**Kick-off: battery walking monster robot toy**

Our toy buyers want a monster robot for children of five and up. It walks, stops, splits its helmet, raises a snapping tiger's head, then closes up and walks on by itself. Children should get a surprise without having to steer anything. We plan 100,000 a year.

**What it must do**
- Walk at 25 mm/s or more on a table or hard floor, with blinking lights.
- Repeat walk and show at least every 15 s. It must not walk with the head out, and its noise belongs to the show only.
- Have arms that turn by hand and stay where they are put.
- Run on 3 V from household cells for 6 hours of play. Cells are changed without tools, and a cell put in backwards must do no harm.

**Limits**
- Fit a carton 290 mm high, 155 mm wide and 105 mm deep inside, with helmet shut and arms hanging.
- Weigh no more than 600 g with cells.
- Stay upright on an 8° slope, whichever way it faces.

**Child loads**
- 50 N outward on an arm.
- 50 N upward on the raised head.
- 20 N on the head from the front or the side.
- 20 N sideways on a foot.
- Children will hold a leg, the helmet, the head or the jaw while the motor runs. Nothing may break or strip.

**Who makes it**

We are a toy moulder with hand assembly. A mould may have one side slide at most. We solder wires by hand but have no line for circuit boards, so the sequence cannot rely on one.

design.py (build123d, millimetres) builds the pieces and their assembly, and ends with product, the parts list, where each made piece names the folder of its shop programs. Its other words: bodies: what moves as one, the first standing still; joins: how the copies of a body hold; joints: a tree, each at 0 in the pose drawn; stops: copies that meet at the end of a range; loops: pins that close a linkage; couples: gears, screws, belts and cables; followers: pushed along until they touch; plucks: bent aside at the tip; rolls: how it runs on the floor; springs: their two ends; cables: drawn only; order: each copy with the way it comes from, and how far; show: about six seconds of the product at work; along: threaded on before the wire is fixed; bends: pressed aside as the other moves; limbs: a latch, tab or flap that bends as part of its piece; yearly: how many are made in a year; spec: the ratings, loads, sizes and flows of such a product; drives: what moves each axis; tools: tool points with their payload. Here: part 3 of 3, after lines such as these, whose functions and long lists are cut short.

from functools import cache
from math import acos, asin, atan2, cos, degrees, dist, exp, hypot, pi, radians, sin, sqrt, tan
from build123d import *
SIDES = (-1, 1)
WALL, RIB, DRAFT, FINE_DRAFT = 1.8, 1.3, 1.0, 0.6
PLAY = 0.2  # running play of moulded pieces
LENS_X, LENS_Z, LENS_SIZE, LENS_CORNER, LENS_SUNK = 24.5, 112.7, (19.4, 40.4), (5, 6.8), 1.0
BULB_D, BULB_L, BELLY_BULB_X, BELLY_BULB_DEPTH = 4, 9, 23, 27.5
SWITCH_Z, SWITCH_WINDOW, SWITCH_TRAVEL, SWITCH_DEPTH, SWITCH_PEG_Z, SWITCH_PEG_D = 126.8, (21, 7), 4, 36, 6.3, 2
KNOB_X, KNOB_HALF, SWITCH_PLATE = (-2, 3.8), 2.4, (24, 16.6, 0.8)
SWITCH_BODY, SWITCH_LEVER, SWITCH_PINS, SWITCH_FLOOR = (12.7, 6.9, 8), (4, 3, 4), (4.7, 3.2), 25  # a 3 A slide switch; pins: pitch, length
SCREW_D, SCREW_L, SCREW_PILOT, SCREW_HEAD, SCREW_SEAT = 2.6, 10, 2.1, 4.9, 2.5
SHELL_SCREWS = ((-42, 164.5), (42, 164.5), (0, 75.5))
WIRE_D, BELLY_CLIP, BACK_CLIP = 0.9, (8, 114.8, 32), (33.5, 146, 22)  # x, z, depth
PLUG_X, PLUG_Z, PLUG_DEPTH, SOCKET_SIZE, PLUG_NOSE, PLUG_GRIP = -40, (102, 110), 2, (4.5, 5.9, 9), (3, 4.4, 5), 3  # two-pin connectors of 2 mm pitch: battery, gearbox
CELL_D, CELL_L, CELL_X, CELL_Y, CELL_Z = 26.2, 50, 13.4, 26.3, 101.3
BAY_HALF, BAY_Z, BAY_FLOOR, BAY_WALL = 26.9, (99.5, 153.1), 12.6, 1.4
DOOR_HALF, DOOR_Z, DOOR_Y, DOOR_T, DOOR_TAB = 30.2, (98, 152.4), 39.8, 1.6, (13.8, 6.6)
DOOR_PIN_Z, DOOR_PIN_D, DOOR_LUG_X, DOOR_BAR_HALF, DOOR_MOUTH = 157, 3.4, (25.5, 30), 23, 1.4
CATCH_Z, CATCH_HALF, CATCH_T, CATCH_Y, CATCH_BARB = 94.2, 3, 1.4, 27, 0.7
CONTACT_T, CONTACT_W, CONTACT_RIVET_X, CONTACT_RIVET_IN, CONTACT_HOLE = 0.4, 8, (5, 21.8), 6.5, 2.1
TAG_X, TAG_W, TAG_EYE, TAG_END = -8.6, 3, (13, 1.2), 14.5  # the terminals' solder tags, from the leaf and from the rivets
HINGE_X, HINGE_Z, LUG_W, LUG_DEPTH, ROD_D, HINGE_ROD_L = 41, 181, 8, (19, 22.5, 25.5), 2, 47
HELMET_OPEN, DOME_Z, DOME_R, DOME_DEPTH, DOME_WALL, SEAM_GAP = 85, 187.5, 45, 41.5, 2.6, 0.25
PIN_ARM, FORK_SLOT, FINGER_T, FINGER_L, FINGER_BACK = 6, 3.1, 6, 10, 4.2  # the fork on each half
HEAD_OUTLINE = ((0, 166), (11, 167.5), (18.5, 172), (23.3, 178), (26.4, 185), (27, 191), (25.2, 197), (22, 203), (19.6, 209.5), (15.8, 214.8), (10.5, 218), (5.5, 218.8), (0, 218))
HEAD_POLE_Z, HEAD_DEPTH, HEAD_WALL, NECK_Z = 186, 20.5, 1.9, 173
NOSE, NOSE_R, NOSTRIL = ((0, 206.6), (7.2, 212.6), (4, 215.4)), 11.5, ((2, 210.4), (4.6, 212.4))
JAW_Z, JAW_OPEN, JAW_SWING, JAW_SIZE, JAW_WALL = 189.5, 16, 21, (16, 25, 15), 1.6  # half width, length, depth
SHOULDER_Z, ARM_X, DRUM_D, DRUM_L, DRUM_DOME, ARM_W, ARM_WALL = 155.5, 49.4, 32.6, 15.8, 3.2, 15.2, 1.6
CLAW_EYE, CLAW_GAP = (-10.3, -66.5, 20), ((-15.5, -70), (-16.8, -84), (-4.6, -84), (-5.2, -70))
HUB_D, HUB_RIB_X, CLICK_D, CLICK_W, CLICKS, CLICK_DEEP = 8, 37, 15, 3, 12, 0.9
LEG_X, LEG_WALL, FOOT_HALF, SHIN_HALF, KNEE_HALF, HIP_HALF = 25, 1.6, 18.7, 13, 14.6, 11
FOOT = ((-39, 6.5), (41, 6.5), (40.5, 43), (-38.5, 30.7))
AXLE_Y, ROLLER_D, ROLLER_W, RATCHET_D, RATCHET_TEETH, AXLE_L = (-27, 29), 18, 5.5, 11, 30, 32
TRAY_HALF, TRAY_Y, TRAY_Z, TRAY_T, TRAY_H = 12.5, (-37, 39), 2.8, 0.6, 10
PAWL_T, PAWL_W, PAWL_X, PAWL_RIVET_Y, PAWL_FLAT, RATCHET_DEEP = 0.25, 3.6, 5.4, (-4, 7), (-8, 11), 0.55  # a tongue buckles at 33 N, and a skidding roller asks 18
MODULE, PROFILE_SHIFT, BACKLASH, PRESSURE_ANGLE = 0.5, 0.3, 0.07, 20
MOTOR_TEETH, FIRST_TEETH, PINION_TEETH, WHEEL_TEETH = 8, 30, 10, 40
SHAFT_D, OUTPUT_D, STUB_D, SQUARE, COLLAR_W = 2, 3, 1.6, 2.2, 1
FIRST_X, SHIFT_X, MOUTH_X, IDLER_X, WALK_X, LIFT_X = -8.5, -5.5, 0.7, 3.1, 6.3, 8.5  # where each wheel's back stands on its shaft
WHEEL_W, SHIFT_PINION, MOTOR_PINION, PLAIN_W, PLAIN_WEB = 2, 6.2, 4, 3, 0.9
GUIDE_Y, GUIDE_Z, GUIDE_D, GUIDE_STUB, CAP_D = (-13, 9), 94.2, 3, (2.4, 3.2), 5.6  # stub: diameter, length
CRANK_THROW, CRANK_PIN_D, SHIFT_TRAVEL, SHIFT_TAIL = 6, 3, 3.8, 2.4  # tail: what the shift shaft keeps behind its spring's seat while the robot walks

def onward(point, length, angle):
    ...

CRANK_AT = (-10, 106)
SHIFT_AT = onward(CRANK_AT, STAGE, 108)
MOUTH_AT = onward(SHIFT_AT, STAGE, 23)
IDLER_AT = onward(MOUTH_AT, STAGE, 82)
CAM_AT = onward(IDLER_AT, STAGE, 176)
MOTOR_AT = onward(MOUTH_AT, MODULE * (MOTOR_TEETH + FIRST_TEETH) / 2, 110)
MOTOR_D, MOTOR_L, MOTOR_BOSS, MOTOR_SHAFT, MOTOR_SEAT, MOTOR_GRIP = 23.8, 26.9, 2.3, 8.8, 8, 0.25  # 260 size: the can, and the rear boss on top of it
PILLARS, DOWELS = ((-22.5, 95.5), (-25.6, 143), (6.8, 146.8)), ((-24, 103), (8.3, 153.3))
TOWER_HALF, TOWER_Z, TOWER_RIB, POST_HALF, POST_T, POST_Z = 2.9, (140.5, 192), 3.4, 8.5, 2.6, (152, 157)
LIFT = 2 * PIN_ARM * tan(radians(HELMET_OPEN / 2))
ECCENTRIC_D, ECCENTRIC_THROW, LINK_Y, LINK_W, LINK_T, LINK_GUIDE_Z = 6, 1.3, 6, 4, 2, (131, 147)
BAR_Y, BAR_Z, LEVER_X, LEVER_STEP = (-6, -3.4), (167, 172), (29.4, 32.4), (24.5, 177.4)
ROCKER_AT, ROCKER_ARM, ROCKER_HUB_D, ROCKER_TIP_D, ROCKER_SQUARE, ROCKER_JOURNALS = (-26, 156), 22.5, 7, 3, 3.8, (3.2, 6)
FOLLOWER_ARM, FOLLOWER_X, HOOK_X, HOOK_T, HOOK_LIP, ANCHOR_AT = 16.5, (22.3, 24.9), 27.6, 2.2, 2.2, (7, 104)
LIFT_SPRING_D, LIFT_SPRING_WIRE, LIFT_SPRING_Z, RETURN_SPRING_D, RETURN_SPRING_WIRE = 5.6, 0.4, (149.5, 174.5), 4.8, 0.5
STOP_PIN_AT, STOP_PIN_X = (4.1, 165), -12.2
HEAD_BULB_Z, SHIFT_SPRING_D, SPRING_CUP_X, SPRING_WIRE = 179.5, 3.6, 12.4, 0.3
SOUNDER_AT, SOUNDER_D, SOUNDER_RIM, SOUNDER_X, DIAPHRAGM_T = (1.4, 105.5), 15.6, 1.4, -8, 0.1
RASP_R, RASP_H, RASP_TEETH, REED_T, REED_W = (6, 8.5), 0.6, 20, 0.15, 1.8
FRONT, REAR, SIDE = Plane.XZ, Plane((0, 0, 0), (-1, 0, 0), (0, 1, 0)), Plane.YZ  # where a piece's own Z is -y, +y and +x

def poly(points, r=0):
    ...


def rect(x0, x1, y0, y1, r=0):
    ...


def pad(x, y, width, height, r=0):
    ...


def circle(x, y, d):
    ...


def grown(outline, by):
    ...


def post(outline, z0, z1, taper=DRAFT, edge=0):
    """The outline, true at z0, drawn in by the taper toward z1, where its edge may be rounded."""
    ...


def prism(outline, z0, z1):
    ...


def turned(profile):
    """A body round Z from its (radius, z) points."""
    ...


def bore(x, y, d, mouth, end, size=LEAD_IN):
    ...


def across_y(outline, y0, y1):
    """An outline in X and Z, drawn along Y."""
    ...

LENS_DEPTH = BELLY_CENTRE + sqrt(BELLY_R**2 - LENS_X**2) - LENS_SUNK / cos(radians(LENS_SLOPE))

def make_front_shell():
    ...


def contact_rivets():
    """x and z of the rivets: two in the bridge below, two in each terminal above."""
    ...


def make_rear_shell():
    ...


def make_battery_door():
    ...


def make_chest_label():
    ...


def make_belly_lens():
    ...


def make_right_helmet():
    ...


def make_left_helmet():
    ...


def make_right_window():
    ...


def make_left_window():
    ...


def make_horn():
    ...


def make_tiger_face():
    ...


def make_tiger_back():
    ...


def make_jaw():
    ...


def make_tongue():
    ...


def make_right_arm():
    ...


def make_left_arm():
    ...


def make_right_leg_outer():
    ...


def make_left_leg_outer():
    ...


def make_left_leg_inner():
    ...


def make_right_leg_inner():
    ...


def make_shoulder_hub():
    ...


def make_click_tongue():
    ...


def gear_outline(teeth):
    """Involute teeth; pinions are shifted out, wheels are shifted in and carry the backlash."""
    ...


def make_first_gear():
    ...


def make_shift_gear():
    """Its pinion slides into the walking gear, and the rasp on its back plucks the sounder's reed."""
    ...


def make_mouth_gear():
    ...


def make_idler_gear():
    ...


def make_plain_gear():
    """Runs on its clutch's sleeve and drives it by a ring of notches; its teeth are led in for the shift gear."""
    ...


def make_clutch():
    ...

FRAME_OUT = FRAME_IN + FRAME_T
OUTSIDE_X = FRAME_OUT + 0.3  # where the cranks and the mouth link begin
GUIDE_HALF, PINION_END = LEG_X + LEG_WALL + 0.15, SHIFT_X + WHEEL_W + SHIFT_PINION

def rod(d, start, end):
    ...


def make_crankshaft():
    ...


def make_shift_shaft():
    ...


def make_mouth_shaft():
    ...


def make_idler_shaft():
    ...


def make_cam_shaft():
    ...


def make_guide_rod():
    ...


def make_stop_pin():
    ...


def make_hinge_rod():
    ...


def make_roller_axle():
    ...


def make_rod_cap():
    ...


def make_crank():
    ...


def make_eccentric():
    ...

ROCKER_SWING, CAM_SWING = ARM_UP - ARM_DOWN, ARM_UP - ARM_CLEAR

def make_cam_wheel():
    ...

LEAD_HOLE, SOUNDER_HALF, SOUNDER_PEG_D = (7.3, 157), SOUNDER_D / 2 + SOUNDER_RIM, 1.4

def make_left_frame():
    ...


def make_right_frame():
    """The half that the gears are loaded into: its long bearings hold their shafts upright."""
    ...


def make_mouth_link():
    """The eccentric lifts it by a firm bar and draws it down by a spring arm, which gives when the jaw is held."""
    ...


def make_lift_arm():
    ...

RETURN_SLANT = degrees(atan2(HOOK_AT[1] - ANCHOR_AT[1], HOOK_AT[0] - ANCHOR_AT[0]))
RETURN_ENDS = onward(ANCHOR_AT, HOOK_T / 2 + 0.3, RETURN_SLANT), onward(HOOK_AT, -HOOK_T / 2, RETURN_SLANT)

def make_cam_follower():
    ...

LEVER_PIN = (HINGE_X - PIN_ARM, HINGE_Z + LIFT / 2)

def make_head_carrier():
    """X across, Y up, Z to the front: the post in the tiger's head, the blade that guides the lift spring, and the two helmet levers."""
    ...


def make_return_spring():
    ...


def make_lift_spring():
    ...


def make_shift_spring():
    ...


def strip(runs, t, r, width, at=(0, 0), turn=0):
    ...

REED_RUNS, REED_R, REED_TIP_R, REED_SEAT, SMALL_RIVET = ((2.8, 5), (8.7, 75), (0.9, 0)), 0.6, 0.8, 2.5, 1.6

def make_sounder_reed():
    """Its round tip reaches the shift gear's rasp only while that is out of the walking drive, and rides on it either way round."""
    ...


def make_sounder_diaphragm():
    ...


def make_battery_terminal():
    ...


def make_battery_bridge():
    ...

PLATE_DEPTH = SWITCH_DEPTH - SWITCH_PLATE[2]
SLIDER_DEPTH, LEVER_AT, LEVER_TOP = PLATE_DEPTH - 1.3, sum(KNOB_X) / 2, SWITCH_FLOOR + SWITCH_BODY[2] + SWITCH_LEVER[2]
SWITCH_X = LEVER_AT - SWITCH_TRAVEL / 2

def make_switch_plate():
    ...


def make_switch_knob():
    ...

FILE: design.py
def switch_pocket(wall=0):
    return post(pad(SWITCH_X, 0, SWITCH_BODY[0] + 0.05 + 2 * wall, SWITCH_BODY[1] + 0.05 + 2 * wall), SWITCH_FLOOR - wall, SLIDER_DEPTH - 0.3, -FINE_DRAFT)


def make_switch_base():
    """Holds the switch behind its plate, and takes the finger's push."""
    half, floor = SWITCH_PLATE[0] / 2, SLIDER_DEPTH - 0.3
    with BuildPart() as base:
        add(prism(pad(0, 0, *SWITCH_PLATE[:2], 1), PLATE_DEPTH - 1.4, PLATE_DEPTH))
        add(post(rect(-half, half, -4.8, 4.8, 1), PLATE_DEPTH - 1.4, floor - 1.1))
        add(switch_pocket(1))
        add([post(rect(1.2 - half, half - 1.2, -3.75, 3.75), PLATE_DEPTH, floor), switch_pocket()], mode=Mode.SUBTRACT)
        add(prism(pad(SWITCH_X, 0, 2 * SWITCH_PINS[0] + 2.4, 3), SWITCH_FLOOR - 2, SWITCH_FLOOR), mode=Mode.SUBTRACT)
        add([prism(circle(0, s * SWITCH_PEG_Z, SWITCH_PEG_D + 0.1), floor - 2, PLATE_DEPTH) for s in SIDES], mode=Mode.SUBTRACT)
    return base.part


# Under each foot: a tray with X to the back and Z up, two rollers, and one leaf that locks both
TRAY_R, TRAY_LIP, TRAY_GAP = 0.6, 5.5, 1.6
TRAY_BEND = TRAY_R + TRAY_T

def tray_slots():
    return [(y - 7.4, y + 7.4, -PAWL_X - PAWL_W / 2 - 0.6, ROLLER_W / 2 + 0.6) for y in AXLE_Y]


def make_roller_tray():
    (toe, heel), flat = TRAY_Y, TRAY_HALF - TRAY_BEND
    with BuildPart() as tray:
        add(prism(rect(toe + TRAY_GAP, heel - TRAY_GAP, -flat, flat), 0, TRAY_T))
        for s, end in zip(SIDES, TRAY_Y):
            add(strip(((1, 90), (TRAY_H - TRAY_BEND, 0)), TRAY_T, TRAY_R, heel - toe - 2 * TRAY_GAP, ((toe + heel) / 2, s * (flat - 1)), 90 * s))
            add(strip(((TRAY_GAP - TRAY_BEND, 90), (TRAY_LIP - TRAY_BEND, 0)), TRAY_T, TRAY_R, 2 * flat, (end - s * TRAY_GAP, 0), 90 - 90 * s))
        add([prism(rect(*s, 0.6), 0, TRAY_T) for s in tray_slots()], mode=Mode.SUBTRACT)
        add([prism(circle(y, -PAWL_X, SMALL_RIVET + 0.1), 0, TRAY_T) for y in PAWL_RIVET_Y], mode=Mode.SUBTRACT)
        add([across_y(circle(y, ROLLER_D / 2 - TRAY_Z, ROD_D + 0.1), -20, 20) for y in AXLE_Y], mode=Mode.SUBTRACT)
    return tray.part


def make_roller():
    r, half, pitch = RATCHET_D / 2, ROLLER_W / 2, 360 / RATCHET_TEETH
    tread = [onward((0, 0), ROLLER_D / 2 - deep, 15 * k + turn) for k in range(24) for deep, turn in ((0, -4.5), (0, 4.5), (0.4, 7.5))]
    ratchet = [onward((0, 0), radius, k * pitch) for k in range(RATCHET_TEETH) for radius in (r - RATCHET_DEEP, r)]
    top, end = PAWL_X + PAWL_W / 2 + 0.2, TRAY_HALF - TRAY_T - 0.3
    with BuildPart() as roller:
        add(post(poly(tread), -half, half, 0.5))
        add(post(poly(ratchet), half, top, FINE_DRAFT))
        add(turned([(2.3, -half), (7.2, -half), (7.1, half - 1.5), (2.35, half - 1.5)]), mode=Mode.SUBTRACT)
        add([post(circle(0, 0, 4.6), -half, -end, FINE_DRAFT), post(circle(0, 0, 4.6), top, end, FINE_DRAFT)])
        add([post(circle(0, 0, SHAFT_D + 0.1), 0, s * end, -FINE_DRAFT) for s in SIDES], mode=Mode.SUBTRACT)
    return roller.part


PAWL_R, PAWL_SEAT = 0.5, (PAWL_RIVET_Y[0] - 2.5, PAWL_RIVET_Y[1] + 2.5, -2.5, 2.5)


def pawl_tongue(side):
    """The bend, the length and the angle of the tip on the ratchet: over the toe's, under the heel's."""
    run, rise = abs(AXLE_Y[side > 0] - PAWL_FLAT[side > 0]), ROLLER_D / 2 - TRAY_Z - TRAY_T - PAWL_T * (side > 0)
    root, lead = RATCHET_D / 2 - RATCHET_DEEP, radians(22)
    reach = root * cos(lead)
    bend = degrees(atan2(rise, run)) - side * (90 - degrees(acos(reach / hypot(run, rise))))
    return bend, sqrt(run**2 + rise**2 - reach**2) - root * sin(lead) - 0.3, side * (bend - 90) - degrees(lead)


def pawl_runs(side):
    bend, length, _ = pawl_tongue(side)
    return ((abs(PAWL_FLAT[side > 0]) - 0.1, bend), (length, 0))


def make_pawl():
    with BuildPart() as pawl:
        add([strip(pawl_runs(s), PAWL_T, PAWL_R, PAWL_W, turn=90 - 90 * s) for s in SIDES])
        add(prism(rect(*PAWL_SEAT), 0, PAWL_T))
        add([prism(circle(y, 0, SMALL_RIVET + 0.1), 0, PAWL_T) for y in PAWL_RIVET_Y], mode=Mode.SUBTRACT)
    return pawl.part


# Bought parts
def make_motor_can():
    end = -MOTOR_L - MOTOR_BOSS
    with BuildPart() as can:
        add(turned([(1.05, 1.6), (3, 1.6), (3, 0), (MOTOR_D / 2 - 0.6, 0), (MOTOR_D / 2, -0.6), (MOTOR_D / 2, -MOTOR_L), (5, -MOTOR_L), (5, end), (0, end), (0, end + 1), (1.05, end + 1)]))
        add([prism(pad(s * 8, 0, 0.4, 2), -MOTOR_L, -3 - MOTOR_L) for s in SIDES])  # solder tags
    return can.part


def make_motor_shaft():
    return rod(SHAFT_D, 1.2 - MOTOR_L - MOTOR_BOSS, MOTOR_SHAFT)


def make_motor_pinion():
    with BuildPart() as pinion:
        extrude(gear_outline(MOTOR_TEETH), MOTOR_PINION)
        add(bore(0, 0, SHAFT_D - 0.03, 0, MOTOR_PINION, 0.2), mode=Mode.SUBTRACT)
    return pinion.part


def make_switch_body():
    (length, width, height), (pitch, pin) = SWITCH_BODY, SWITCH_PINS
    with BuildPart() as body:
        add(prism(pad(0, 0, length - 0.4, width - 0.4), 0, height))
        add(prism(pad(0, 0, length, width), 0.8, height))  # steel frame
        add(prism(pad(0, 0, SWITCH_LEVER[0] + SWITCH_TRAVEL + 0.2, SWITCH_LEVER[1] + 0.2), height - 1, height), mode=Mode.SUBTRACT)
        add([prism(pad(k * pitch, 0, 1.2, 0.4), -pin, 0) for k in (-1, 0, 1)])
    return body.part


def make_switch_lever():
    with BuildPart() as lever:
        add(prism(pad(-SWITCH_TRAVEL / 2, 0, *SWITCH_LEVER[:2]), SWITCH_BODY[2] - 0.95, SWITCH_BODY[2] + SWITCH_LEVER[2]))
    return lever.part


def plug_nose(wider=0):
    """The section of the plug, with the rib that keys it."""
    return grown(pad(0, 0, *PLUG_NOSE[:2]) + pad(PLUG_NOSE[0] / 2, 1, 0.7, 1), wider)


def make_socket():
    with BuildPart() as socket:
        add(prism(pad(0, 0, *SOCKET_SIZE[:2], 0.3), 0, SOCKET_SIZE[2]))
        add(prism(plug_nose(-0.02), 0, PLUG_NOSE[2]), mode=Mode.SUBTRACT)
    return socket.part


def make_plug():
    with BuildPart() as plug:
        add(prism(plug_nose(), 0, PLUG_NOSE[2]))
        add(prism(pad(0, 0, *SOCKET_SIZE[:2], 0.3), -PLUG_GRIP, 0))
    return plug.part


def make_bulb():
    with BuildPart() as bulb:
        add(post(circle(0, 0, BULB_D), 0, BULB_L, 0, BULB_D / 2 - 0.1))
        add([prism(circle(0, s, 0.5), -1.5, 0) for s in SIDES])  # leads
    return bulb.part


FUSE_SIZE, FUSE_LEADS = (7.4, 9, 2.8), (5.1, 0.5, 3.5)  # pitch, diameter, length as cropped


def make_fuse():
    (width, height, thick), (pitch, d, length) = FUSE_SIZE, FUSE_LEADS
    with BuildPart() as fuse:
        add(across_y(rect(-width / 2, width / 2, 0, height, 1), -thick / 2, thick / 2))
        add([prism(circle(s * pitch / 2, 0, d), -length, 0) for s in SIDES])
    return fuse.part


def make_cell():
    return turned([(0, 0), (CELL_D / 2 - 0.8, 0), (CELL_D / 2, 0.8), (CELL_D / 2, CELL_L - 2.3), (CELL_D / 2 - 0.8, CELL_L - 1.5), (3.5, CELL_L - 1.5), (3.5, CELL_L), (0, CELL_L)])


def make_screw():
    with BuildPart() as screw:
        add(turned([(0, -SCREW_L), (0.25, -SCREW_L), (SCREW_D / 2, 2.1 - SCREW_L), (SCREW_D / 2, 0), (SCREW_HEAD / 2, 0), (SCREW_HEAD / 2, 1.25), (1.65, 2.15), (0, 2.15)]))
        add([prism(pad(0, 0, *size), 1, 3) for size in ((2.6, 0.6), (0.6, 2.6))], mode=Mode.SUBTRACT)
    return screw.part


def rivet(d, grip):
    r, h = 0.875 * d, 0.6 * d
    with BuildPart() as body:
        with BuildSketch(Plane.XZ):
            with BuildLine():
                Polyline((r, 0), (d / 2, 0), (d / 2, -grip), (r, -grip))
                RadiusArc((r, -grip), (0, -grip - h), (r * r + h * h) / (2 * h))
                Line((0, -grip - h), (0, h))
                RadiusArc((0, h), (r, 0), (r * r + h * h) / (2 * h))
            make_face()
        revolve(axis=Axis.Z)
    return body.part


def swung(centre, axis, angle):
    return Pos(centre) * Location((0, 0, 0), axis, angle) * Pos(-Vector(centre))


def on_shaft(at, x=0, turn=0):
    return Pos(x, *at) * SIDE.location * Rot(Z=turn)


def meshed(a, teeth_a, turn_a, b, teeth_b):
    """The turn of the gear at b that lays a gap on the tooth of the gear at a."""
    line = degrees(atan2(b[1] - a[1], b[0] - a[0]))
    return line + 180 + 180 / teeth_b - (turn_a - line) * teeth_a / teeth_b


IDLER_TURN = meshed(CAM_AT, WHEEL_TEETH, 0, IDLER_AT, PINION_TEETH)
MOUTH_TURN = meshed(IDLER_AT, WHEEL_TEETH, IDLER_TURN, MOUTH_AT, PINION_TEETH)
SHIFT_TURN = meshed(MOUTH_AT, WHEEL_TEETH, MOUTH_TURN, SHIFT_AT, PINION_TEETH)
FIRST_TURN = meshed(SHIFT_AT, WHEEL_TEETH, SHIFT_TURN, MOUTH_AT, PINION_TEETH)
MOTOR_TURN = meshed(MOUTH_AT, FIRST_TEETH, FIRST_TURN, MOTOR_AT, MOTOR_TEETH)
WALK_TURN = meshed(SHIFT_AT, PINION_TEETH, SHIFT_TURN, CRANK_AT, WHEEL_TEETH)
ROLLERS = [(s, k) for s in SIDES for k in SIDES]  # foot, then toe or heel
REED_TURN = degrees(atan2(SHIFT_AT[1] - SOUNDER_AT[1], SHIFT_AT[0] - SOUNDER_AT[0]))
BAY_GRIP, PAWL_GRIP, REED_GRIP = BAY_WALL + CONTACT_T, TRAY_T + PAWL_T, DIAPHRAGM_T + REED_T
TAGS = {s: (s * CELL_X + TAG_X, BAY_FLOOR, BAY_Z[1] - CONTACT_RIVET_IN + TAG_EYE[0]) for s in SIDES}  # plus on the left
FUSE_AT = (TAGS[-1][0] - 2.5, BAY_FLOOR - FUSE_LEADS[1] / 2, TAGS[-1][2] + FUSE_LEADS[0] / 2 + 0.9)  # one lead lies on the plus tag

if __name__ == "__main__":
    front, rear, side = FRONT.location, REAR.location, SIDE.location
    other_side = Plane((0, 0, 0), (0, -1, 0), (-1, 0, 0)).location
    helmet = {s: swung((s * HINGE_X, 0, HINGE_Z), (0, 1, 0), s * HELMET_OPEN) for s in SIDES}
    jaw = Pos(Z=JAW_Z) * Rot(X=JAW_OPEN)
    switch = front * Pos(Y=SWITCH_Z)
    sounder = on_shaft(SOUNDER_AT, SOUNDER_X)
    trays = {s: Pos(s * LEG_X, 0, TRAY_Z) * Rot(Z=90) for s in SIDES}
    lens, horn, hub, click, crank, bulb = make_belly_lens(), make_horn(), make_shoulder_hub(), make_click_tongue(), make_crank(), make_bulb()
    hinge_rod, guide_rod, axle, tray, roller, pawl = make_hinge_rod(), make_guide_rod(), make_roller_axle(), make_roller_tray(), make_roller(), make_pawl()
    terminal, cell, screw, cap, clutch, socket, plug = make_battery_terminal(), make_cell(), make_screw(), make_rod_cap(), make_clutch(), make_socket(), make_plug()
    bay_rivet, pawl_rivet = rivet(2, BAY_GRIP), rivet(SMALL_RIVET, PAWL_GRIP)
    assembly = Compound(children=[
        front * make_front_shell(),  # Front shell-1
        rear * make_rear_shell(),  # Rear shell-1
        *[rear * Pos(x, z, SCREW_SEAT) * screw for x, z in SHELL_SCREWS],  # Screw
        rear * make_battery_door(),  # Battery door-1
        front * make_chest_label(),  # Chest label-1
        *[front * Pos(s * LENS_X, LENS_Z, LENS_DEPTH) * Rot(Z=90 - 90 * s) * lens for s in SIDES],  # Belly lens
        *[front * Pos(s * BELLY_BULB_X, LENS_Z, BELLY_BULB_DEPTH) * bulb for s in SIDES],  # Bulb
        switch * Pos(Z=PLATE_DEPTH) * make_switch_plate(),  # Switch plate-1
        switch * make_switch_knob(),  # Switch knob-1
        switch * make_switch_base(),  # Switch base-1
        switch * Pos(SWITCH_X, 0, SWITCH_FLOOR) * make_switch_body(),  # Slide switch-1
        switch * Pos(SWITCH_X + SWITCH_TRAVEL, 0, SWITCH_FLOOR) * make_switch_lever(),  # Slide switch lever-1
        *[front * Pos(PLUG_X, z, PLUG_DEPTH) * socket for z in PLUG_Z],  # Socket
        *[front * Pos(PLUG_X, z, PLUG_DEPTH) * plug for z in PLUG_Z],  # Plug
        *[Plane((s * CELL_X, BAY_FLOOR, BAY_Z[1] - CONTACT_RIVET_IN), (0, 0, 1), (0, 1, 0)).location * terminal for s in SIDES],  # Battery terminal
        Plane((0, BAY_FLOOR, BAY_Z[0] + CONTACT_RIVET_IN), (0, 0, -1), (0, 1, 0)).location * make_battery_bridge(),  # Battery bridge-1
        *[rear * Pos(x, z, BAY_FLOOR + CONTACT_T) * bay_rivet for x, z in contact_rivets()],  # Contact rivet
        Pos(FUSE_AT) * Rot(Y=-90) * make_fuse(),  # Fuse-1
        *[Pos(s * CELL_X, CELL_Y, CELL_Z + CELL_L * (s > 0)) * Rot(X=180 * (s > 0)) * cell for s in SIDES],  # Cell
        *[front * Pos(s * HINGE_X, HINGE_Z) * hinge_rod for s in SIDES],  # Hinge rod
        helmet[-1] * make_left_helmet(),  # Left helmet half-1
        helmet[1] * make_right_helmet(),  # Right helmet half-1
        helmet[-1] * make_left_window(),  # Left window-1
        helmet[1] * make_right_window(),  # Right window-1
        *[helmet[s] * Rot(Z=90 - 90 * s) * horn for s in SIDES],  # Horn
        front * make_head_carrier(),  # Head carrier-1
        front * make_tiger_face(),  # Tiger face-1
        rear * make_tiger_back(),  # Tiger back-1
        front * Pos(0, HEAD_BULB_Z, -POST_T / 2) * bulb,  # Bulb-3
        jaw * make_jaw(),  # Jaw-1
        jaw * make_tongue(),  # Tongue lens-1
        Pos(-ARM_X, 0, SHOULDER_Z) * other_side * make_left_arm(),  # Left arm-1
        Pos(ARM_X, 0, SHOULDER_Z) * side * make_right_arm(),  # Right arm-1
        *[Pos(s * ARM_X, 0, SHOULDER_Z) * (side if s > 0 else other_side) * hub for s in SIDES],  # Shoulder hub
        *[Pos(s * (HUB_RIB_X - PLAY - CLICK_W / 2), 0, SHOULDER_Z) * side * click for s in SIDES],  # Click tongue
        Pos(X=-LEG_X) * other_side * make_left_leg_outer(),  # Left leg outer-1
        Pos(X=-LEG_X) * side * make_left_leg_inner(),  # Left leg inner-1
        Pos(X=LEG_X) * side * make_right_leg_outer(),  # Right leg outer-1
        Pos(X=LEG_X) * other_side * make_right_leg_inner(),  # Right leg inner-1
        *[trays[s] * tray for s in SIDES],  # Roller tray
        *[trays[s] * Pos(0, -PAWL_X, TRAY_T) * pawl for s in SIDES],  # Pawl
        *[trays[s] * Pos(y, -PAWL_X, PAWL_GRIP) * pawl_rivet for s in SIDES for y in PAWL_RIVET_Y],  # Pawl rivet
        *[on_shaft((AXLE_Y[k > 0], ROLLER_D / 2), s * LEG_X) * axle for s, k in ROLLERS],  # Roller axle
        *[on_shaft((AXLE_Y[k > 0], ROLLER_D / 2), s * LEG_X, pawl_tongue(k)[2] + 1) * roller for s, k in ROLLERS],  # Roller
        side * make_left_frame(),  # Left frame-1
        side * make_right_frame(),  # Right frame-1
        *[on_shaft(at, -FRAME_OUT) * Rot(X=180) * screw for at in PILLARS],  # Screw
        *[on_shaft((y, GUIDE_Z)) * guide_rod for y in GUIDE_Y],  # Guide rod
        *[on_shaft((y, GUIDE_Z), GUIDE_HALF) * cap for y in GUIDE_Y],  # Rod cap
        on_shaft(MOTOR_AT, -FRAME_OUT) * make_motor_can(),  # Motor-1
        on_shaft(MOTOR_AT, -FRAME_OUT) * make_motor_shaft(),  # Motor rotor-1
        on_shaft(MOTOR_AT, FIRST_X, MOTOR_TURN) * make_motor_pinion(),  # Motor pinion-1
        on_shaft(MOUTH_AT, FIRST_X, FIRST_TURN) * make_first_gear(),  # First gear-1
        on_shaft(SHIFT_AT) * make_shift_shaft(),  # Shift shaft-1
        on_shaft(SHIFT_AT, SHIFT_X, SHIFT_TURN) * make_shift_gear(),  # Shift gear-1
        on_shaft(SHIFT_AT, -SPRING_CUP_X) * make_shift_spring(),  # Shift spring-1
        on_shaft(CRANK_AT) * make_crankshaft(),  # Crankshaft-1
        on_shaft(CRANK_AT, WALK_X, WALK_TURN) * Rot(X=180) * make_plain_gear(),  # Walking gear-1
        *[on_shaft(*place) * Rot(X=180) * clutch for place in ((CRANK_AT, WALK_X, WALK_TURN), (CAM_AT, LIFT_X))],  # Clutch
        *[on_shaft(CRANK_AT, s * OUTSIDE_X) * Rot(X=90 - 90 * s) * crank for s in SIDES],  # Crank
        on_shaft(MOUTH_AT) * make_mouth_shaft(),  # Mouth shaft-1
        on_shaft(MOUTH_AT, MOUTH_X, MOUTH_TURN) * make_mouth_gear(),  # Mouth gear-1
        on_shaft(MOUTH_AT, OUTSIDE_X - 0.1) * make_eccentric(),  # Eccentric-1
        side * make_mouth_link(),  # Mouth link-1
        on_shaft(IDLER_AT) * make_idler_shaft(),  # Idler shaft-1
        on_shaft(IDLER_AT, IDLER_X, IDLER_TURN) * make_idler_gear(),  # Idler gear-1
        on_shaft(CAM_AT) * make_cam_shaft(),  # Cam shaft-1
        on_shaft(CAM_AT, LIFT_X) * Rot(X=180) * make_plain_gear(),  # Lift gear-1
        on_shaft(CAM_AT) * make_cam_wheel(),  # Cam wheel-1
        side * make_lift_arm(),  # Lift arm-1
        side * make_cam_follower(),  # Cam follower-1
        on_shaft(STOP_PIN_AT) * make_stop_pin(),  # Stop pin-1
        Pos(Z=LIFT_SPRING_Z[0]) * make_lift_spring(),  # Lift spring-1
        Pos(HOOK_X, *RETURN_ENDS[0]) * Rot(X=RETURN_SLANT - 90) * make_return_spring(),  # Return spring-1
        sounder * make_sounder_diaphragm(),  # Sounder diaphragm-1
        sounder * Pos(Z=DIAPHRAGM_T) * Rot(Z=REED_TURN) * make_sounder_reed(),  # Sounder reed-1
        sounder * Pos(Z=REED_GRIP) * rivet(SMALL_RIVET, REED_GRIP),  # Reed rivet-1
    ])

BLACK, RED, YELLOW, ORANGE, WHITE, RUBY = "#121214 plastic", "#cf1c1c plastic", "#e9b73e plastic", "#ee8a1c plastic", "white plastic", "#b0141e translucent plastic"
ACETAL, WIRE, BRONZE = "acetal (POM)", "cold-heading steel C10C", "phosphor bronze"
MADE = {
    ("HIPS", BLACK): ["Front shell", "Rear shell", "Left helmet half", "Right helmet half", "Left leg outer", "Left leg inner", "Right leg outer", "Right leg inner"],
    ("ABS", RED): ["Left arm", "Right arm", "Shoulder hub"],
    ("HIPS", YELLOW): ["Tiger face", "Tiger back"],
    ("HIPS", "#eea428 plastic"): ["Jaw"],
    ("HIPS", WHITE): ["Switch base"],
    ("ABS", BLACK): ["Battery door"],
    ("ABS", ORANGE): ["Head carrier", "Left frame", "Right frame"],
    ("ABS", "#f4662a plastic"): ["Switch knob"],
    ("PS", RUBY): ["Belly lens", "Left window", "Right window", "Tongue lens"],
    ("TPE", RED): ["Horn"],
    ("PVC", BLACK): ["Roller"],
    ("brass C260", "brass"): ["Sounder diaphragm"],
    (ACETAL, WHITE): ["First gear", "Shift gear", "Mouth gear", "Idler gear", "Walking gear", "Lift gear", "Clutch", "Crank", "Eccentric", "Cam wheel", "Cam follower", "Lift arm", "Mouth link", "Click tongue", "Rod cap"],
    (WIRE, "steel"): ["Crankshaft", "Shift shaft", "Mouth shaft", "Idler shaft", "Cam shaft", "Guide rod", "Stop pin", "Hinge rod", "Roller axle"],
    ("steel DC01", "zinc steel"): ["Roller tray", "Switch plate"],
    (BRONZE, "nickel"): ["Battery terminal", "Battery bridge"],
    (BRONZE, BRONZE): ["Pawl"],
    ("stainless spring steel 301", "steel"): ["Sounder reed"],
    ("spring steel", "steel"): ["Return spring", "Lift spring", "Shift spring"],
    ("card", "#e6dcd4 paint"): ["Chest label"],
}
SHARED = {"Walking gear": "plain_gear", "Lift gear": "plain_gear"}
SPRINGY = ("Battery terminal", "Battery bridge", "Pawl", "Sounder reed", "Click tongue")
MOTOR, SWITCH, CONNECTOR = "brushed DC toy motor 260, 3 V, 6900 rpm, 1 W", "slide switch SPDT, 12.7 x 6.9, 4 mm travel, lever 4", "keyed wire-to-wire connector, 2 pins, 2 mm pitch, 2 A"
PIECES = {name: {"folder": SHARED.get(name, name.lower().replace(" ", "_")), "material": material, "finish": finish, **({"flexible": True} if name in SPRINGY else {})} for (material, finish), names in MADE.items() for name in names}
PIECES |= {
    "Motor": {"bought": MOTOR, "material": "steel", "finish": "zinc steel", "grams": 27},
    "Motor rotor": {"bought": MOTOR, "material": "steel", "finish": "steel", "grams": 1},
    "Motor pinion": {"bought": f"push-on motor pinion, module {MODULE}, {MOTOR_TEETH} teeth, for a {SHAFT_D} mm shaft", "material": "brass C360", "finish": "brass", "grams": 0.4},
    "Slide switch": {"bought": SWITCH, "material": "steel", "finish": "zinc steel", "grams": 1.54},
    "Slide switch lever": {"bought": SWITCH, "material": ACETAL, "finish": BLACK, "grams": 0.3},
    "Socket": {"bought": f"socket of a {CONNECTOR}", "material": "PA6", "finish": WHITE, "grams": 0.25},
    "Plug": {"bought": f"plug of a {CONNECTOR}", "material": "PA6", "finish": WHITE, "grams": 0.2},
    "Bulb": {"bought": "miniature self-flashing bulb 4 x 9 with leads, 3 V 0.3 W", "material": "glass", "finish": "clear", "grams": 0.3},
    "Cell": {"bought": "alkaline cell C (IEC LR14) 1.5 V, 7 Ah", "material": "steel", "finish": "#b87333 paint", "grams": 67},
    "Fuse": {"bought": "resettable fuse PTC, radial, 30 V, holds 0.65 A, trips at 1.3 A", "finish": "#d9a521 plastic", "grams": 0.4},
    "Screw": {"bought": f"TAPPING {SCREW_D}x{SCREW_L}"},
    "Contact rivet": {"bought": f"RIVET 2x{BAY_GRIP:g}", "material": "brass C260", "finish": "brass"},
    "Pawl rivet": {"bought": f"RIVET {SMALL_RIVET}x{PAWL_GRIP:g}"},
    "Reed rivet": {"bought": f"RIVET {SMALL_RIVET}x{REED_GRIP:g}"},
}

X, Y, Z = (1, 0, 0), (0, 1, 0), (0, 0, 1)
LEFT, FORWARD = (-1, 0, 0), (0, -1, 0)
HANDS = {-1: "left", 1: "right"}
STEP = WHEEL_TEETH / PINION_TEETH
WALK_RATIO = FIRST_TEETH / MOTOR_TEETH * STEP**2
CAM_RATIO = WALK_RATIO * STEP**2
MOTOR_RPM = 5470
MOTOR_TORQUE, MESH = 0.00097, 0.9  # N m at best efficiency, and what each mesh passes on
CLUTCH_TORQUE = (0.09, 0.12)  # N m that each clutch carries for good, and at which it slips; the teeth bear 0.19, and the motor would stall at 0.2 on the crankshaft
WALK_TORQUE = round(MOTOR_TORQUE * WALK_RATIO * MESH**3, 3)
WALK_FROM, WALK_TO = 99, 261  # angles of the cam wheel between which the shift gear drives the walking gear
WALK_ANGLE = (WALK_TO - WALK_FROM) * STEP**2
STRIDE = 4 * CRANK_THROW - pi * ROLLER_D / RATCHET_TEETH - 4 * PLAY  # a turn of the crank, less half a ratchet tooth and the legs' play at each of its two steps


def copies(name, *numbers):
    return [f"{name}-{n}" for n in numbers or (1,)]


def hinge(name, on, at, axis=X, **more):
    return {"name": name, "type": "hinge", "on": on, "moves": name, "at": at, "axis": axis, **more}


def slide(name, at, axis, travel, **more):
    return {"name": name, "type": "slide", "on": "torso", "moves": name, "at": at, "axis": axis, "range": travel, **more}


def put(names, way=None, travel=30, **more):
    return {"put": [n if n[0] == "@" or n[-1].isdigit() else f"{n}-1" for n in ([names] if isinstance(names, str) else names)], **({"from": way, "travel": travel} if way else {}), **more}


def group(name, *steps):
    return {"group": name, "steps": list(steps)}


def wire(colour, *points):
    return {"d": WIRE_D, "finish": f"{colour} plastic", "through": [[p[0], p[1:]] if isinstance(p[0], str) else ["torso", p] for p in points]}


SWITCH_IN, SWITCH_OUT = ((SWITCH_X + x, SWITCH_PINS[1] - SWITCH_FLOOR, SWITCH_Z) for x in (0, SWITCH_PINS[0]))
MOTOR_TAGS = {s: (-FRAME_OUT - MOTOR_L - 3.2, MOTOR_AT[0] + s * 8, MOTOR_AT[1]) for s in SIDES}  # plus in front
FUSE_OUT = (FUSE_AT[0] + FUSE_LEADS[2] - 0.5, FUSE_AT[1] + 0.5, FUSE_AT[2] + FUSE_LEADS[0] / 2)
BATTERY_SOCKET, GEARBOX_SOCKET, BATTERY_PLUG, GEARBOX_PLUG = ({k: (PLUG_X, y, z - k) for k in SIDES} for y in (-PLUG_DEPTH - SOCKET_SIZE[2] - 0.2, PLUG_GRIP - PLUG_DEPTH + 0.2) for z in PLUG_Z)  # plus above
BELLY_CLIPS = {k: [(s * BELLY_CLIP[0] + t * 2, k / 2 - BELLY_CLIP[2] - 1.3, BELLY_CLIP[1]) for s in SIDES for t in SIDES] for k in SIDES}
BACK_CLIPS = {k: [(-BACK_CLIP[0], BACK_CLIP[2] + 1.3 + k / 2, BACK_CLIP[1] - 2 * t) for t in SIDES] for k in SIDES}
BELLY_LEADS = {(s, k): (s * BELLY_BULB_X, 1.7 - BELLY_BULB_DEPTH, LENS_Z - k) for s in SIDES for k in SIDES}
HEAD_LEADS = {k: ("head", 0, POST_T / 2 + 1.7, HEAD_BULB_Z + k) for k in SIDES}
POLES = {-1: "yellow", 1: "black"}  # switched plus, and minus


def service_loop(k):
    """130 mm of the battery lead between its clip and its plug, so that the rear shell can lie beside the front one."""
    return [(x, y + k, z) for x, y, z in ((-33, 20, 125), (-33, 18, 104), (-35.5, 16.5, 99), (-38.5, 15, 104), (-39, 14, 130), (-40, 10.5, 135), (-41, 7.5, 129), (-41, 7.5, 108))] + [(PLUG_X, 4.5, PLUG_Z[0] - k), BATTERY_PLUG[k]]


bodies, joints, joins, loops, stops, bends, order = {"torso": []}, [], [], [], [], [], []
for s, hand in HANDS.items():
    n, name = 1 + (s > 0), hand.title()
    wheels = (2 * n - 1, 2 * n)
    bodies |= {
        f"{hand} leg": [f"{name} leg outer-1", f"{name} leg inner-1", f"Roller tray-{n}", f"Pawl-{n}", *copies("Pawl rivet", *wheels), *copies("Roller axle", *wheels)],
        f"{hand} toe roller": copies("Roller", wheels[0]),
        f"{hand} heel roller": copies("Roller", wheels[1]),
        f"{hand} arm": [f"{name} arm-1", f"Shoulder hub-{n}"],
        f"{hand} cell": copies("Cell", n),
        f"{hand} helmet": [f"{name} helmet half-1", f"{name} window-1", f"Horn-{n}"],
    }
    joints += [
        slide(f"{hand} leg", (s * LEG_X, 0, GUIDE_Z), Y, [-CRANK_THROW, CRANK_THROW]),
        *(hinge(f"{hand} {end} roller", f"{hand} leg", (s * LEG_X, y, ROLLER_D / 2)) for end, y in zip(("toe", "heel"), AXLE_Y)),
        hinge(f"{hand} arm", "torso", (s * ARM_X, 0, SHOULDER_Z), after={"cam": 180, "head": -LIFT, f"{hand} helmet": -HELMET_OPEN}, holds_by=[f"Click tongue-{n}", f"Shoulder hub-{n}"]),  # all round once the helmet is shut
        hinge(f"{hand} helmet", "torso", (s * HINGE_X, 0, HINGE_Z), (0, s, 0), range=[-HELMET_OPEN, 0]),
        slide(f"{hand} cell", (s * CELL_X, CELL_Y, CELL_Z + CELL_L / 2), Y, [0, 30], comes_out=True, after={"door catch": -4.5, "door": 120}, holds_by=[f"Battery terminal-{n}", f"Cell-{n}"]),  # a cell is tilted in, minus end first
    ]
    loops += [{"between": [f"{hand} leg", "walk"], "type": "slot", "at": (s * (LEG_X - HIP_HALF + 1), CRANK_AT[0], CRANK_AT[1] + s * CRANK_THROW), "axis": X, "along": Z}]
    loops += [{"between": [f"{hand} helmet", "head"], "type": "slot", "at": (s * LEVER_PIN[0], 0, LEVER_PIN[1]), "axis": Y, "along": (-s * PIN_ARM, 0, LIFT / 2)}]
    stops += [{"joint": f"{hand} helmet", "at": at, "between": [f"{name} helmet half-1", "Front shell-1"]} for at in (-HELMET_OPEN, 0)]
    joins += [
        [f"{name} leg outer-1", f"{name} leg inner-1", "glue"],
        [f"{name} arm-1", f"Shoulder hub-{n}", "glue"],
        [f"{name} window-1", f"{name} helmet half-1", "glue"],
        [f"Horn-{n}", f"{name} helmet half-1", "snap"],
        [f"Belly lens-{n}", "Front shell-1", "glue"],
        [f"Bulb-{n}", "Front shell-1", "glue"],
        [f"Click tongue-{n}", "Front shell-1", "press"],
        [f"Crank-{n}", "Crankshaft-1", "press"],
        [f"Rod cap-{n}", f"Guide rod-{n}", "press"],
        [f"Hinge rod-{n}", "Front shell-1", "press"],
        [f"Socket-{n}", "Front shell-1", "glue"],
        [f"Plug-{n}", f"Socket-{n}", "press"],
    ]
    bends += [[f"Click tongue-{n}", f"Shoulder hub-{n}"], [f"Battery terminal-{n}", f"Cell-{n}"], ["Battery bridge-1", f"Cell-{n}"], *([f"Pawl-{n}", f"Roller-{w}"] for w in wheels)]
    order += [
        group(f"{hand} tray", put(f"Roller tray-{n}"), put(f"Pawl-{n}", Z), put(copies("Pawl rivet", *wheels), Z), put(copies("Roller", *wheels), Z), put(copies("Roller axle", *wheels), X, 35)),
        group(f"{hand} leg", put(f"{name} leg inner"), put(f"@{hand} tray", (s, 0, 0), 45), put(f"{name} leg outer", (s, 0, 0))),
        group(f"{hand} arm", put(f"{name} arm"), put(f"Shoulder hub-{n}", (-s, 0, 0))),
        group(f"{hand} helmet", put(f"{name} helmet half"), put(f"{name} window", FORWARD), put(f"Horn-{n}", (s * PIN_ARM, 0, -LIFT / 2), 20)),
    ]

order += [
    *(group(name, put(f"{name.title()} shaft"), put(f"{name.title()} gear", X)) for name in ("mouth", "idler")),
    group("walk", put("Crankshaft"), put("Clutch-1", X), put("Walking gear", X)),
    group("lift", put("Cam shaft"), put("Clutch-2", X), put("Lift gear", X)),
    group("motor", put(["Motor", "Motor rotor"]), put("Motor pinion", X)),
    group("sounder", put("Sounder diaphragm"), put("Sounder reed", X), put("Reed rivet", X)),
    group("left frame", put("Left frame"), put("@sounder", X)),
    group("head", put("Head carrier"), put("Bulb-3", Y), put("Lift spring", (0, 0, -1))),
    group("jaw", put("Jaw"), put("Tongue lens", (0, -sin(radians(JAW_OPEN)), cos(radians(JAW_OPEN))))),
    group(
        "mechanism",
        put("Right frame"), *(put(f"@{name}", LEFT, 45) for name in ("lift", "idler", "walk")), put("Shift shaft", LEFT, 45), put("@mouth", LEFT, 45), put("Shift gear", LEFT), put("First gear", LEFT), put("Shift spring", LEFT), put("@left frame", LEFT), put(copies("Screw", 4, 5, 6), LEFT),
        put(["Crank-1"], LEFT), put(["Crank-2"], X), put("Mouth link", X), put("Eccentric", X), put("Cam wheel", X), put("@motor", LEFT),  # the motor goes in once the press is done with the shafts' far ends
        put("@head", Z, 60), put("Stop pin", LEFT), put("Lift arm", FORWARD, 40), put("Cam follower", X, 45), put("Return spring", X, 15),
        put("Tiger back", Y), put("@jaw", (0, -cos(radians(JAW_OPEN)), -sin(radians(JAW_OPEN))), 40), put("Tiger face", FORWARD, 40),
        put("@left leg", LEFT, 40), put("@right leg", X, 40), put(copies("Guide rod", 1, 2), LEFT, 65), put(copies("Rod cap", 1, 2), X, 15),
    ),
    group("switch", put("Switch base"), put(["Slide switch", "Slide switch lever"], FORWARD), put("Switch knob", FORWARD)),
    group(
        "back",
        put("Rear shell"), put("Battery bridge", Y, 35), put(copies("Battery terminal", 1, 2), path=[(0, 0.5, 0), (0, 0, -8.3), (0, 35, 0)]), put(copies("Contact rivet", *range(1, 7)), Y, 35), put("Fuse", FORWARD),
    ),
    put("Front shell"), put(copies("Belly lens", 1, 2), FORWARD), put([*copies("Bulb", 1, 2), *copies("Click tongue", 1, 2), *copies("Socket", 1, 2), *copies("Hinge rod", 1, 2)], Y, 50), put("Switch plate", Y, 45), put("@switch", Y, 45),
    put("@mechanism", Y, 90), put("@left helmet", Y, 90), put("@right helmet", Y, 90), put("@left arm", Y, 50), put("@right arm", Y, 50), put(copies("Plug", 1, 2), Y), put("@back", Y, 90), put(copies("Screw", 1, 2, 3), Y, 45),
    put(copies("Cell", 1, 2), Y, 35), put("Battery door", Y, 30, turn={"at": (0, DOOR_Y + DOOR_T / 2, DOOR_PIN_Z), "axis": X, "angle": 90}), put("Chest label", FORWARD),
]

product = {
    "name": "Battery walking toy with splitting helmet",
    "yearly": 100000,
    "pieces": PIECES,
    "bodies": bodies | {
        "cam": ["Cam shaft-1", "Clutch-2", "Lift gear-1", "Cam wheel-1"],
        "idler": ["Idler shaft-1", "Idler gear-1"],
        "mouth": ["Mouth shaft-1", "Mouth gear-1", "Eccentric-1"],
        "shift": ["Shift shaft-1"],
        "shift gear": ["Shift gear-1"],
        "first gear": ["First gear-1"],
        "rotor": ["Motor rotor-1", "Motor pinion-1"],
        "walk": ["Crankshaft-1", "Clutch-1", "Walking gear-1", "Crank-1", "Crank-2"],
        "rocker": ["Cam follower-1", "Lift arm-1"],
        "head": ["Head carrier-1", "Tiger face-1", "Tiger back-1", "Bulb-3"],
        "jaw": ["Jaw-1", "Tongue lens-1"],
        "mouth link": ["Mouth link-1"],
        "switch": ["Switch knob-1", "Slide switch lever-1"],
        "door": ["Battery door-1"],
    },
    "joins": joins + [
        *([f"{a}-1", f"{b}-1", "press"] for a, b in (
            ("Motor pinion", "Motor rotor"), ("Mouth gear", "Mouth shaft"), ("Eccentric", "Mouth shaft"), ("Idler gear", "Idler shaft"), ("Clutch", "Crankshaft"),
            ("Cam wheel", "Cam shaft"), ("Lift arm", "Cam follower"), ("Motor", "Left frame"), ("Stop pin", "Left frame"), ("Switch knob", "Slide switch lever"))),
        *([f"{a}-1", f"{b}-1", "glue"] for a, b in (
            ("Tiger face", "Tiger back"), ("Tiger back", "Head carrier"), ("Tongue lens", "Jaw"), ("Sounder diaphragm", "Left frame"), ("Slide switch", "Switch base"), ("Switch base", "Front shell"), ("Chest label", "Front shell"))),
        ["Clutch-2", "Cam shaft-1", "press"],
        ["Bulb-3", "Head carrier-1", "glue"],
        ["Fuse-1", "Battery terminal-1", "solder"],
    ],
    "joints": [
        *(hinge(name, "torso", (0, *at)) for name, at in (("cam", CAM_AT), ("walk", CRANK_AT), ("idler", IDLER_AT), ("mouth", MOUTH_AT), ("first gear", MOUTH_AT), ("rotor", MOTOR_AT))),
        slide("shift", (0, *SHIFT_AT), X, [0, SHIFT_TRAVEL]),
        hinge("shift gear", "shift", (0, *SHIFT_AT)),
        hinge("rocker", "torso", (0, *ROCKER_AT), range=[-ROCKER_SWING, 0]),
        slide("head", (0, 0, BAR_Z[1]), Z, [-LIFT, 0]),
        slide("mouth link", (OUTSIDE_X, LINK_Y, LINK_GUIDE_Z[1]), Z, [-2 * ECCENTRIC_THROW, 0]),
        hinge("jaw", "head", (0, 0, JAW_Z), range=[-JAW_SWING, 0]),
        slide("switch", (0, -SLIDER_DEPTH, SWITCH_Z), X, [-SWITCH_TRAVEL, 0], holds_by=["Slide switch lever-1", "Slide switch-1"]),  # the switch's own detent, 4 N
        hinge("door", "torso", (0, DOOR_Y + DOOR_T / 2, DOOR_PIN_Z), range=[0, 180], after={"door catch": -4.5}, holds_by=["Battery door-1", "Rear shell-1"]),  # a press on the tab lifts the catch
        *joints,
    ],
    "limbs": [{"name": "door catch", "of": "Battery door-1", "box": [(-CATCH_HALF - 1, CATCH_Z - 2, CATCH_Y - 4), (CATCH_HALF + 1, CATCH_Z + 2, DOOR_Y - 0.2)], "at": (0, DOOR_Y - 0.2, CATCH_Z + CATCH_T / 2), "axis": X, "range": [-4.5, 0]}],
    "stops": stops + [
        {"joint": "head", "at": 0, "between": ["Head carrier-1", "Stop pin-1"]},
        {"joint": "jaw", "at": 0, "between": ["Jaw-1", "Tiger back-1"]},
        *({"joint": "switch", "at": at, "between": ["Switch knob-1", "Switch plate-1"]} for at in (-SWITCH_TRAVEL, 0)),
    ],
    "loops": loops + [{"between": ["mouth link", "mouth"], "type": "slot", "at": (OUTSIDE_X + 1, MOUTH_AT[0], MOUTH_AT[1] + ECCENTRIC_THROW), "axis": X, "along": Y}],
    "couples": [
        {"follows": "idler", "drive": "cam", "ratio": -STEP, "between": ["Idler gear-1", "Lift gear-1"]},
        {"follows": "mouth", "drive": "idler", "ratio": -STEP, "between": ["Mouth gear-1", "Idler gear-1"]},
        {"follows": "shift gear", "drive": "mouth", "ratio": -STEP, "between": ["Shift gear-1", "Mouth gear-1"]},
        {"follows": "first gear", "drive": "shift gear", "ratio": -STEP, "between": ["First gear-1", "Shift gear-1"]},
        {"follows": "rotor", "drive": "first gear", "ratio": -FIRST_TEETH / MOTOR_TEETH, "between": ["Motor pinion-1", "First gear-1"]},
    ],
    "followers": [
        {"joint": "rocker", "between": ["Cam follower-1", "Cam wheel-1"], "toward": -1},
        {"joint": "head", "between": ["Head carrier-1", "Lift arm-1"], "toward": 1},
        {"joint": "shift", "between": ["Shift shaft-1", "Cam wheel-1"], "toward": 1},
        {"joint": "jaw", "between": ["Jaw-1", "Mouth link-1"], "toward": 1},
    ],
    "springs": [
        {"copy": "Lift spring-1", **{end: [body, (0, 0, z)] for end, body, z in zip(("from", "to"), ("torso", "head"), LIFT_SPRING_Z)}},
        {"copy": "Return spring-1", **{end: [body, (HOOK_X, *at)] for end, body, at in zip(("from", "to"), ("torso", "rocker"), RETURN_ENDS)}},
        {"copy": "Shift spring-1", "from": ["torso", (-SPRING_CUP_X, *SHIFT_AT)], "to": ["shift gear", (SHIFT_X - RASP_H, *SHIFT_AT)]},
    ],
    "plucks": [["Sounder reed-1", "Shift gear-1"]],
    "bends": bends,
    "rolls": {"along": FORWARD, "wheels": [[f"{HANDS[s]} {'heel' if k > 0 else 'toe'} roller", f"Roller-{n}"] for n, (s, k) in enumerate(ROLLERS, 1)]},  # no roller is driven: the pawls let them turn forward only, so each stride moves the robot on
    # The one motor drives the cam always and the crankshaft while the helmet is shut, each through a slip clutch; rated and peak are the clutch's, since it passes no more
    "drives": [{"joint": "cam", "by": ["Motor-1", "Motor rotor-1"], "rated": CLUTCH_TORQUE[0], "peak": CLUTCH_TORQUE[1], "speed": round(6 * MOTOR_RPM / CAM_RATIO)}],
    "tools": [{"on": "Right arm-1", "at": (ARM_X + ARM_W / 2, CLAW_EYE[0], SHOULDER_Z + CLAW_EYE[1]), "payload_kg": 0.005}],
    # One rail: 3 V from two C cells in series, 0.55 A running and 1 A while a clutch slips. A PTC fuse, against short circuits, and the 3 A belly switch lie in the plus lead.
    # On it in parallel, with no driver: the motor (0.4 A; 1.4 A if it could stall), two belly bulbs and the head's bulb (0.1 A each, lit half the time).
    # The front shell carries the harness; the battery lead and the gearbox's lead (motor and head's bulb) each end in a keyed plug.
    "cables": [
        wire("red", FUSE_OUT, (-20.5, 17, 163), (-25, 22, 159), (-32, 22.8, 155), *BACK_CLIPS[-1], *service_loop(-1)),
        wire("black", (TAGS[1][0], BAY_FLOOR + 0.6, TAGS[1][2]), (3, 18, 158), (-10, 23, 157.5), (-26, 24, 157.5), (-32.5, 23.8, 154), *BACK_CLIPS[1], *service_loop(1)),
        wire("red", BATTERY_SOCKET[-1], (-38.5, -15, 103), (-33, -20, 105), (-29, -22, 114), (-21, -23, 122), (-13, -26, 130), (-9, -27, 132.8), (-3, -25.5, 132.8), (SWITCH_X, -22, 130.5), SWITCH_IN),
        wire("yellow", SWITCH_OUT, (3.4, -22, 131), (1, -26.5, 134), (-9, -28.2, 134), (-15, -27, 128), (-23, -23.5, 123), (-32, -20, 116), (-38, -15.5, 111), GEARBOX_SOCKET[-1]),
        wire("yellow", SWITCH_OUT, (4.2, -22.4, 131), (2, -28, 133.4), (-9, -29.6, 133), (-14.5, -29, 126), (-18, -25, 118), BELLY_LEADS[-1, -1]),
        wire("black", BATTERY_SOCKET[1], (-38, -14.5, 101), (-34.5, -16, 103), (-34.5, -16, 108), (-38, -14.5, 109), GEARBOX_SOCKET[1]),
        wire("black", BATTERY_SOCKET[1], (-38.5, -15.5, 100.5), (-32, -21.5, 102), (-26, -23, 109), BELLY_LEADS[-1, 1]),
        *(wire(colour, BELLY_LEADS[-1, k], (-18, -25, LENS_Z - k), (-13.5, -30, 114 - k / 2), *BELLY_CLIPS[k], (13.5, -30, 114 - k / 2), (18, -25, LENS_Z - k), BELLY_LEADS[1, k]) for k, colour in POLES.items()),
        wire("yellow", GEARBOX_PLUG[-1], (-39, 4.5, 112), (-37, 5, 117), (-41, 1, 121), (-43, -1, 128), (-43, -5, 139), (-42.5, -12, 137), MOTOR_TAGS[-1]),
        wire("black", GEARBOX_PLUG[1], (-38, 5.5, 109), (-34.5, 8, 114), (-37, 7, 121), (-42, 4.5, 127), MOTOR_TAGS[1]),
        *(
            wire(colour, MOTOR_TAGS[k], (-41, MOTOR_TAGS[k][1], 141), (-31, 3 * k - 3, 146), (-21, 4 + k, 153), (-14, LEAD_HOLE[0] + k / 2, LEAD_HOLE[1]), (-7, LEAD_HOLE[0] + k / 2, LEAD_HOLE[1]), (3, 8.5 + k, 158), ("head", 2 * k, 8, 172), ("head", 1.5 * k, 6, 178.5), HEAD_LEADS[k])
            for k, colour in POLES.items()
        ),
    ],
    "order": order,
    "show": [
        {"move": {"right arm": -80, "left arm": -40}, "seconds": 0.6},
        {"light": True, "seconds": 0.2},
        {"move": {"cam": WALK_FROM}, "seconds": 1.5, "steady": True},
        {"move": {"cam": WALK_TO, "walk": WALK_ANGLE, "roll": WALK_ANGLE / 360 * STRIDE}, "seconds": 2.6, "steady": True},
        {"move": {"cam": 390}, "seconds": 2, "steady": True},
    ],
    "spec": {
        "grams": 465,
        "volts": 3,
        "run_hours": 6,
        "loads": [  # a child's pull and push
            {"on": "Right arm-1", "newtons": 50, "way": X, "at": (ARM_X + DRUM_L, 0, SHOULDER_Z)},
            {"on": "Tiger face-1", "newtons": 20, "way": Y, "at": (0, -HEAD_DEPTH, NOSE[0][1])},
            {"on": "Tiger back-1", "newtons": 20, "way": X, "at": (-HEAD_OUTLINE[5][0], 0, HEAD_OUTLINE[5][1])},
            {"on": "Tiger back-1", "newtons": 50, "way": Z, "at": (0, 1, HEAD_OUTLINE[-1][1])},
            {"on": "Right leg outer-1", "newtons": 20, "way": X, "at": (LEG_X + FOOT_HALF, 0, FOOT[3][1])},
        ],
        "work": [
            {"drive": "cam", "by": "motor", "out": "head", "travel": LIFT, "newtons": 1, "rated": 1000 * CLUTCH_TORQUE[0]},
            {"drive": "walk", "by": "motor", "out": "right leg", "travel": 2 * CRANK_THROW, "newtons": 4, "rated": 1000 * WALK_TORQUE},
        ],
    },
}
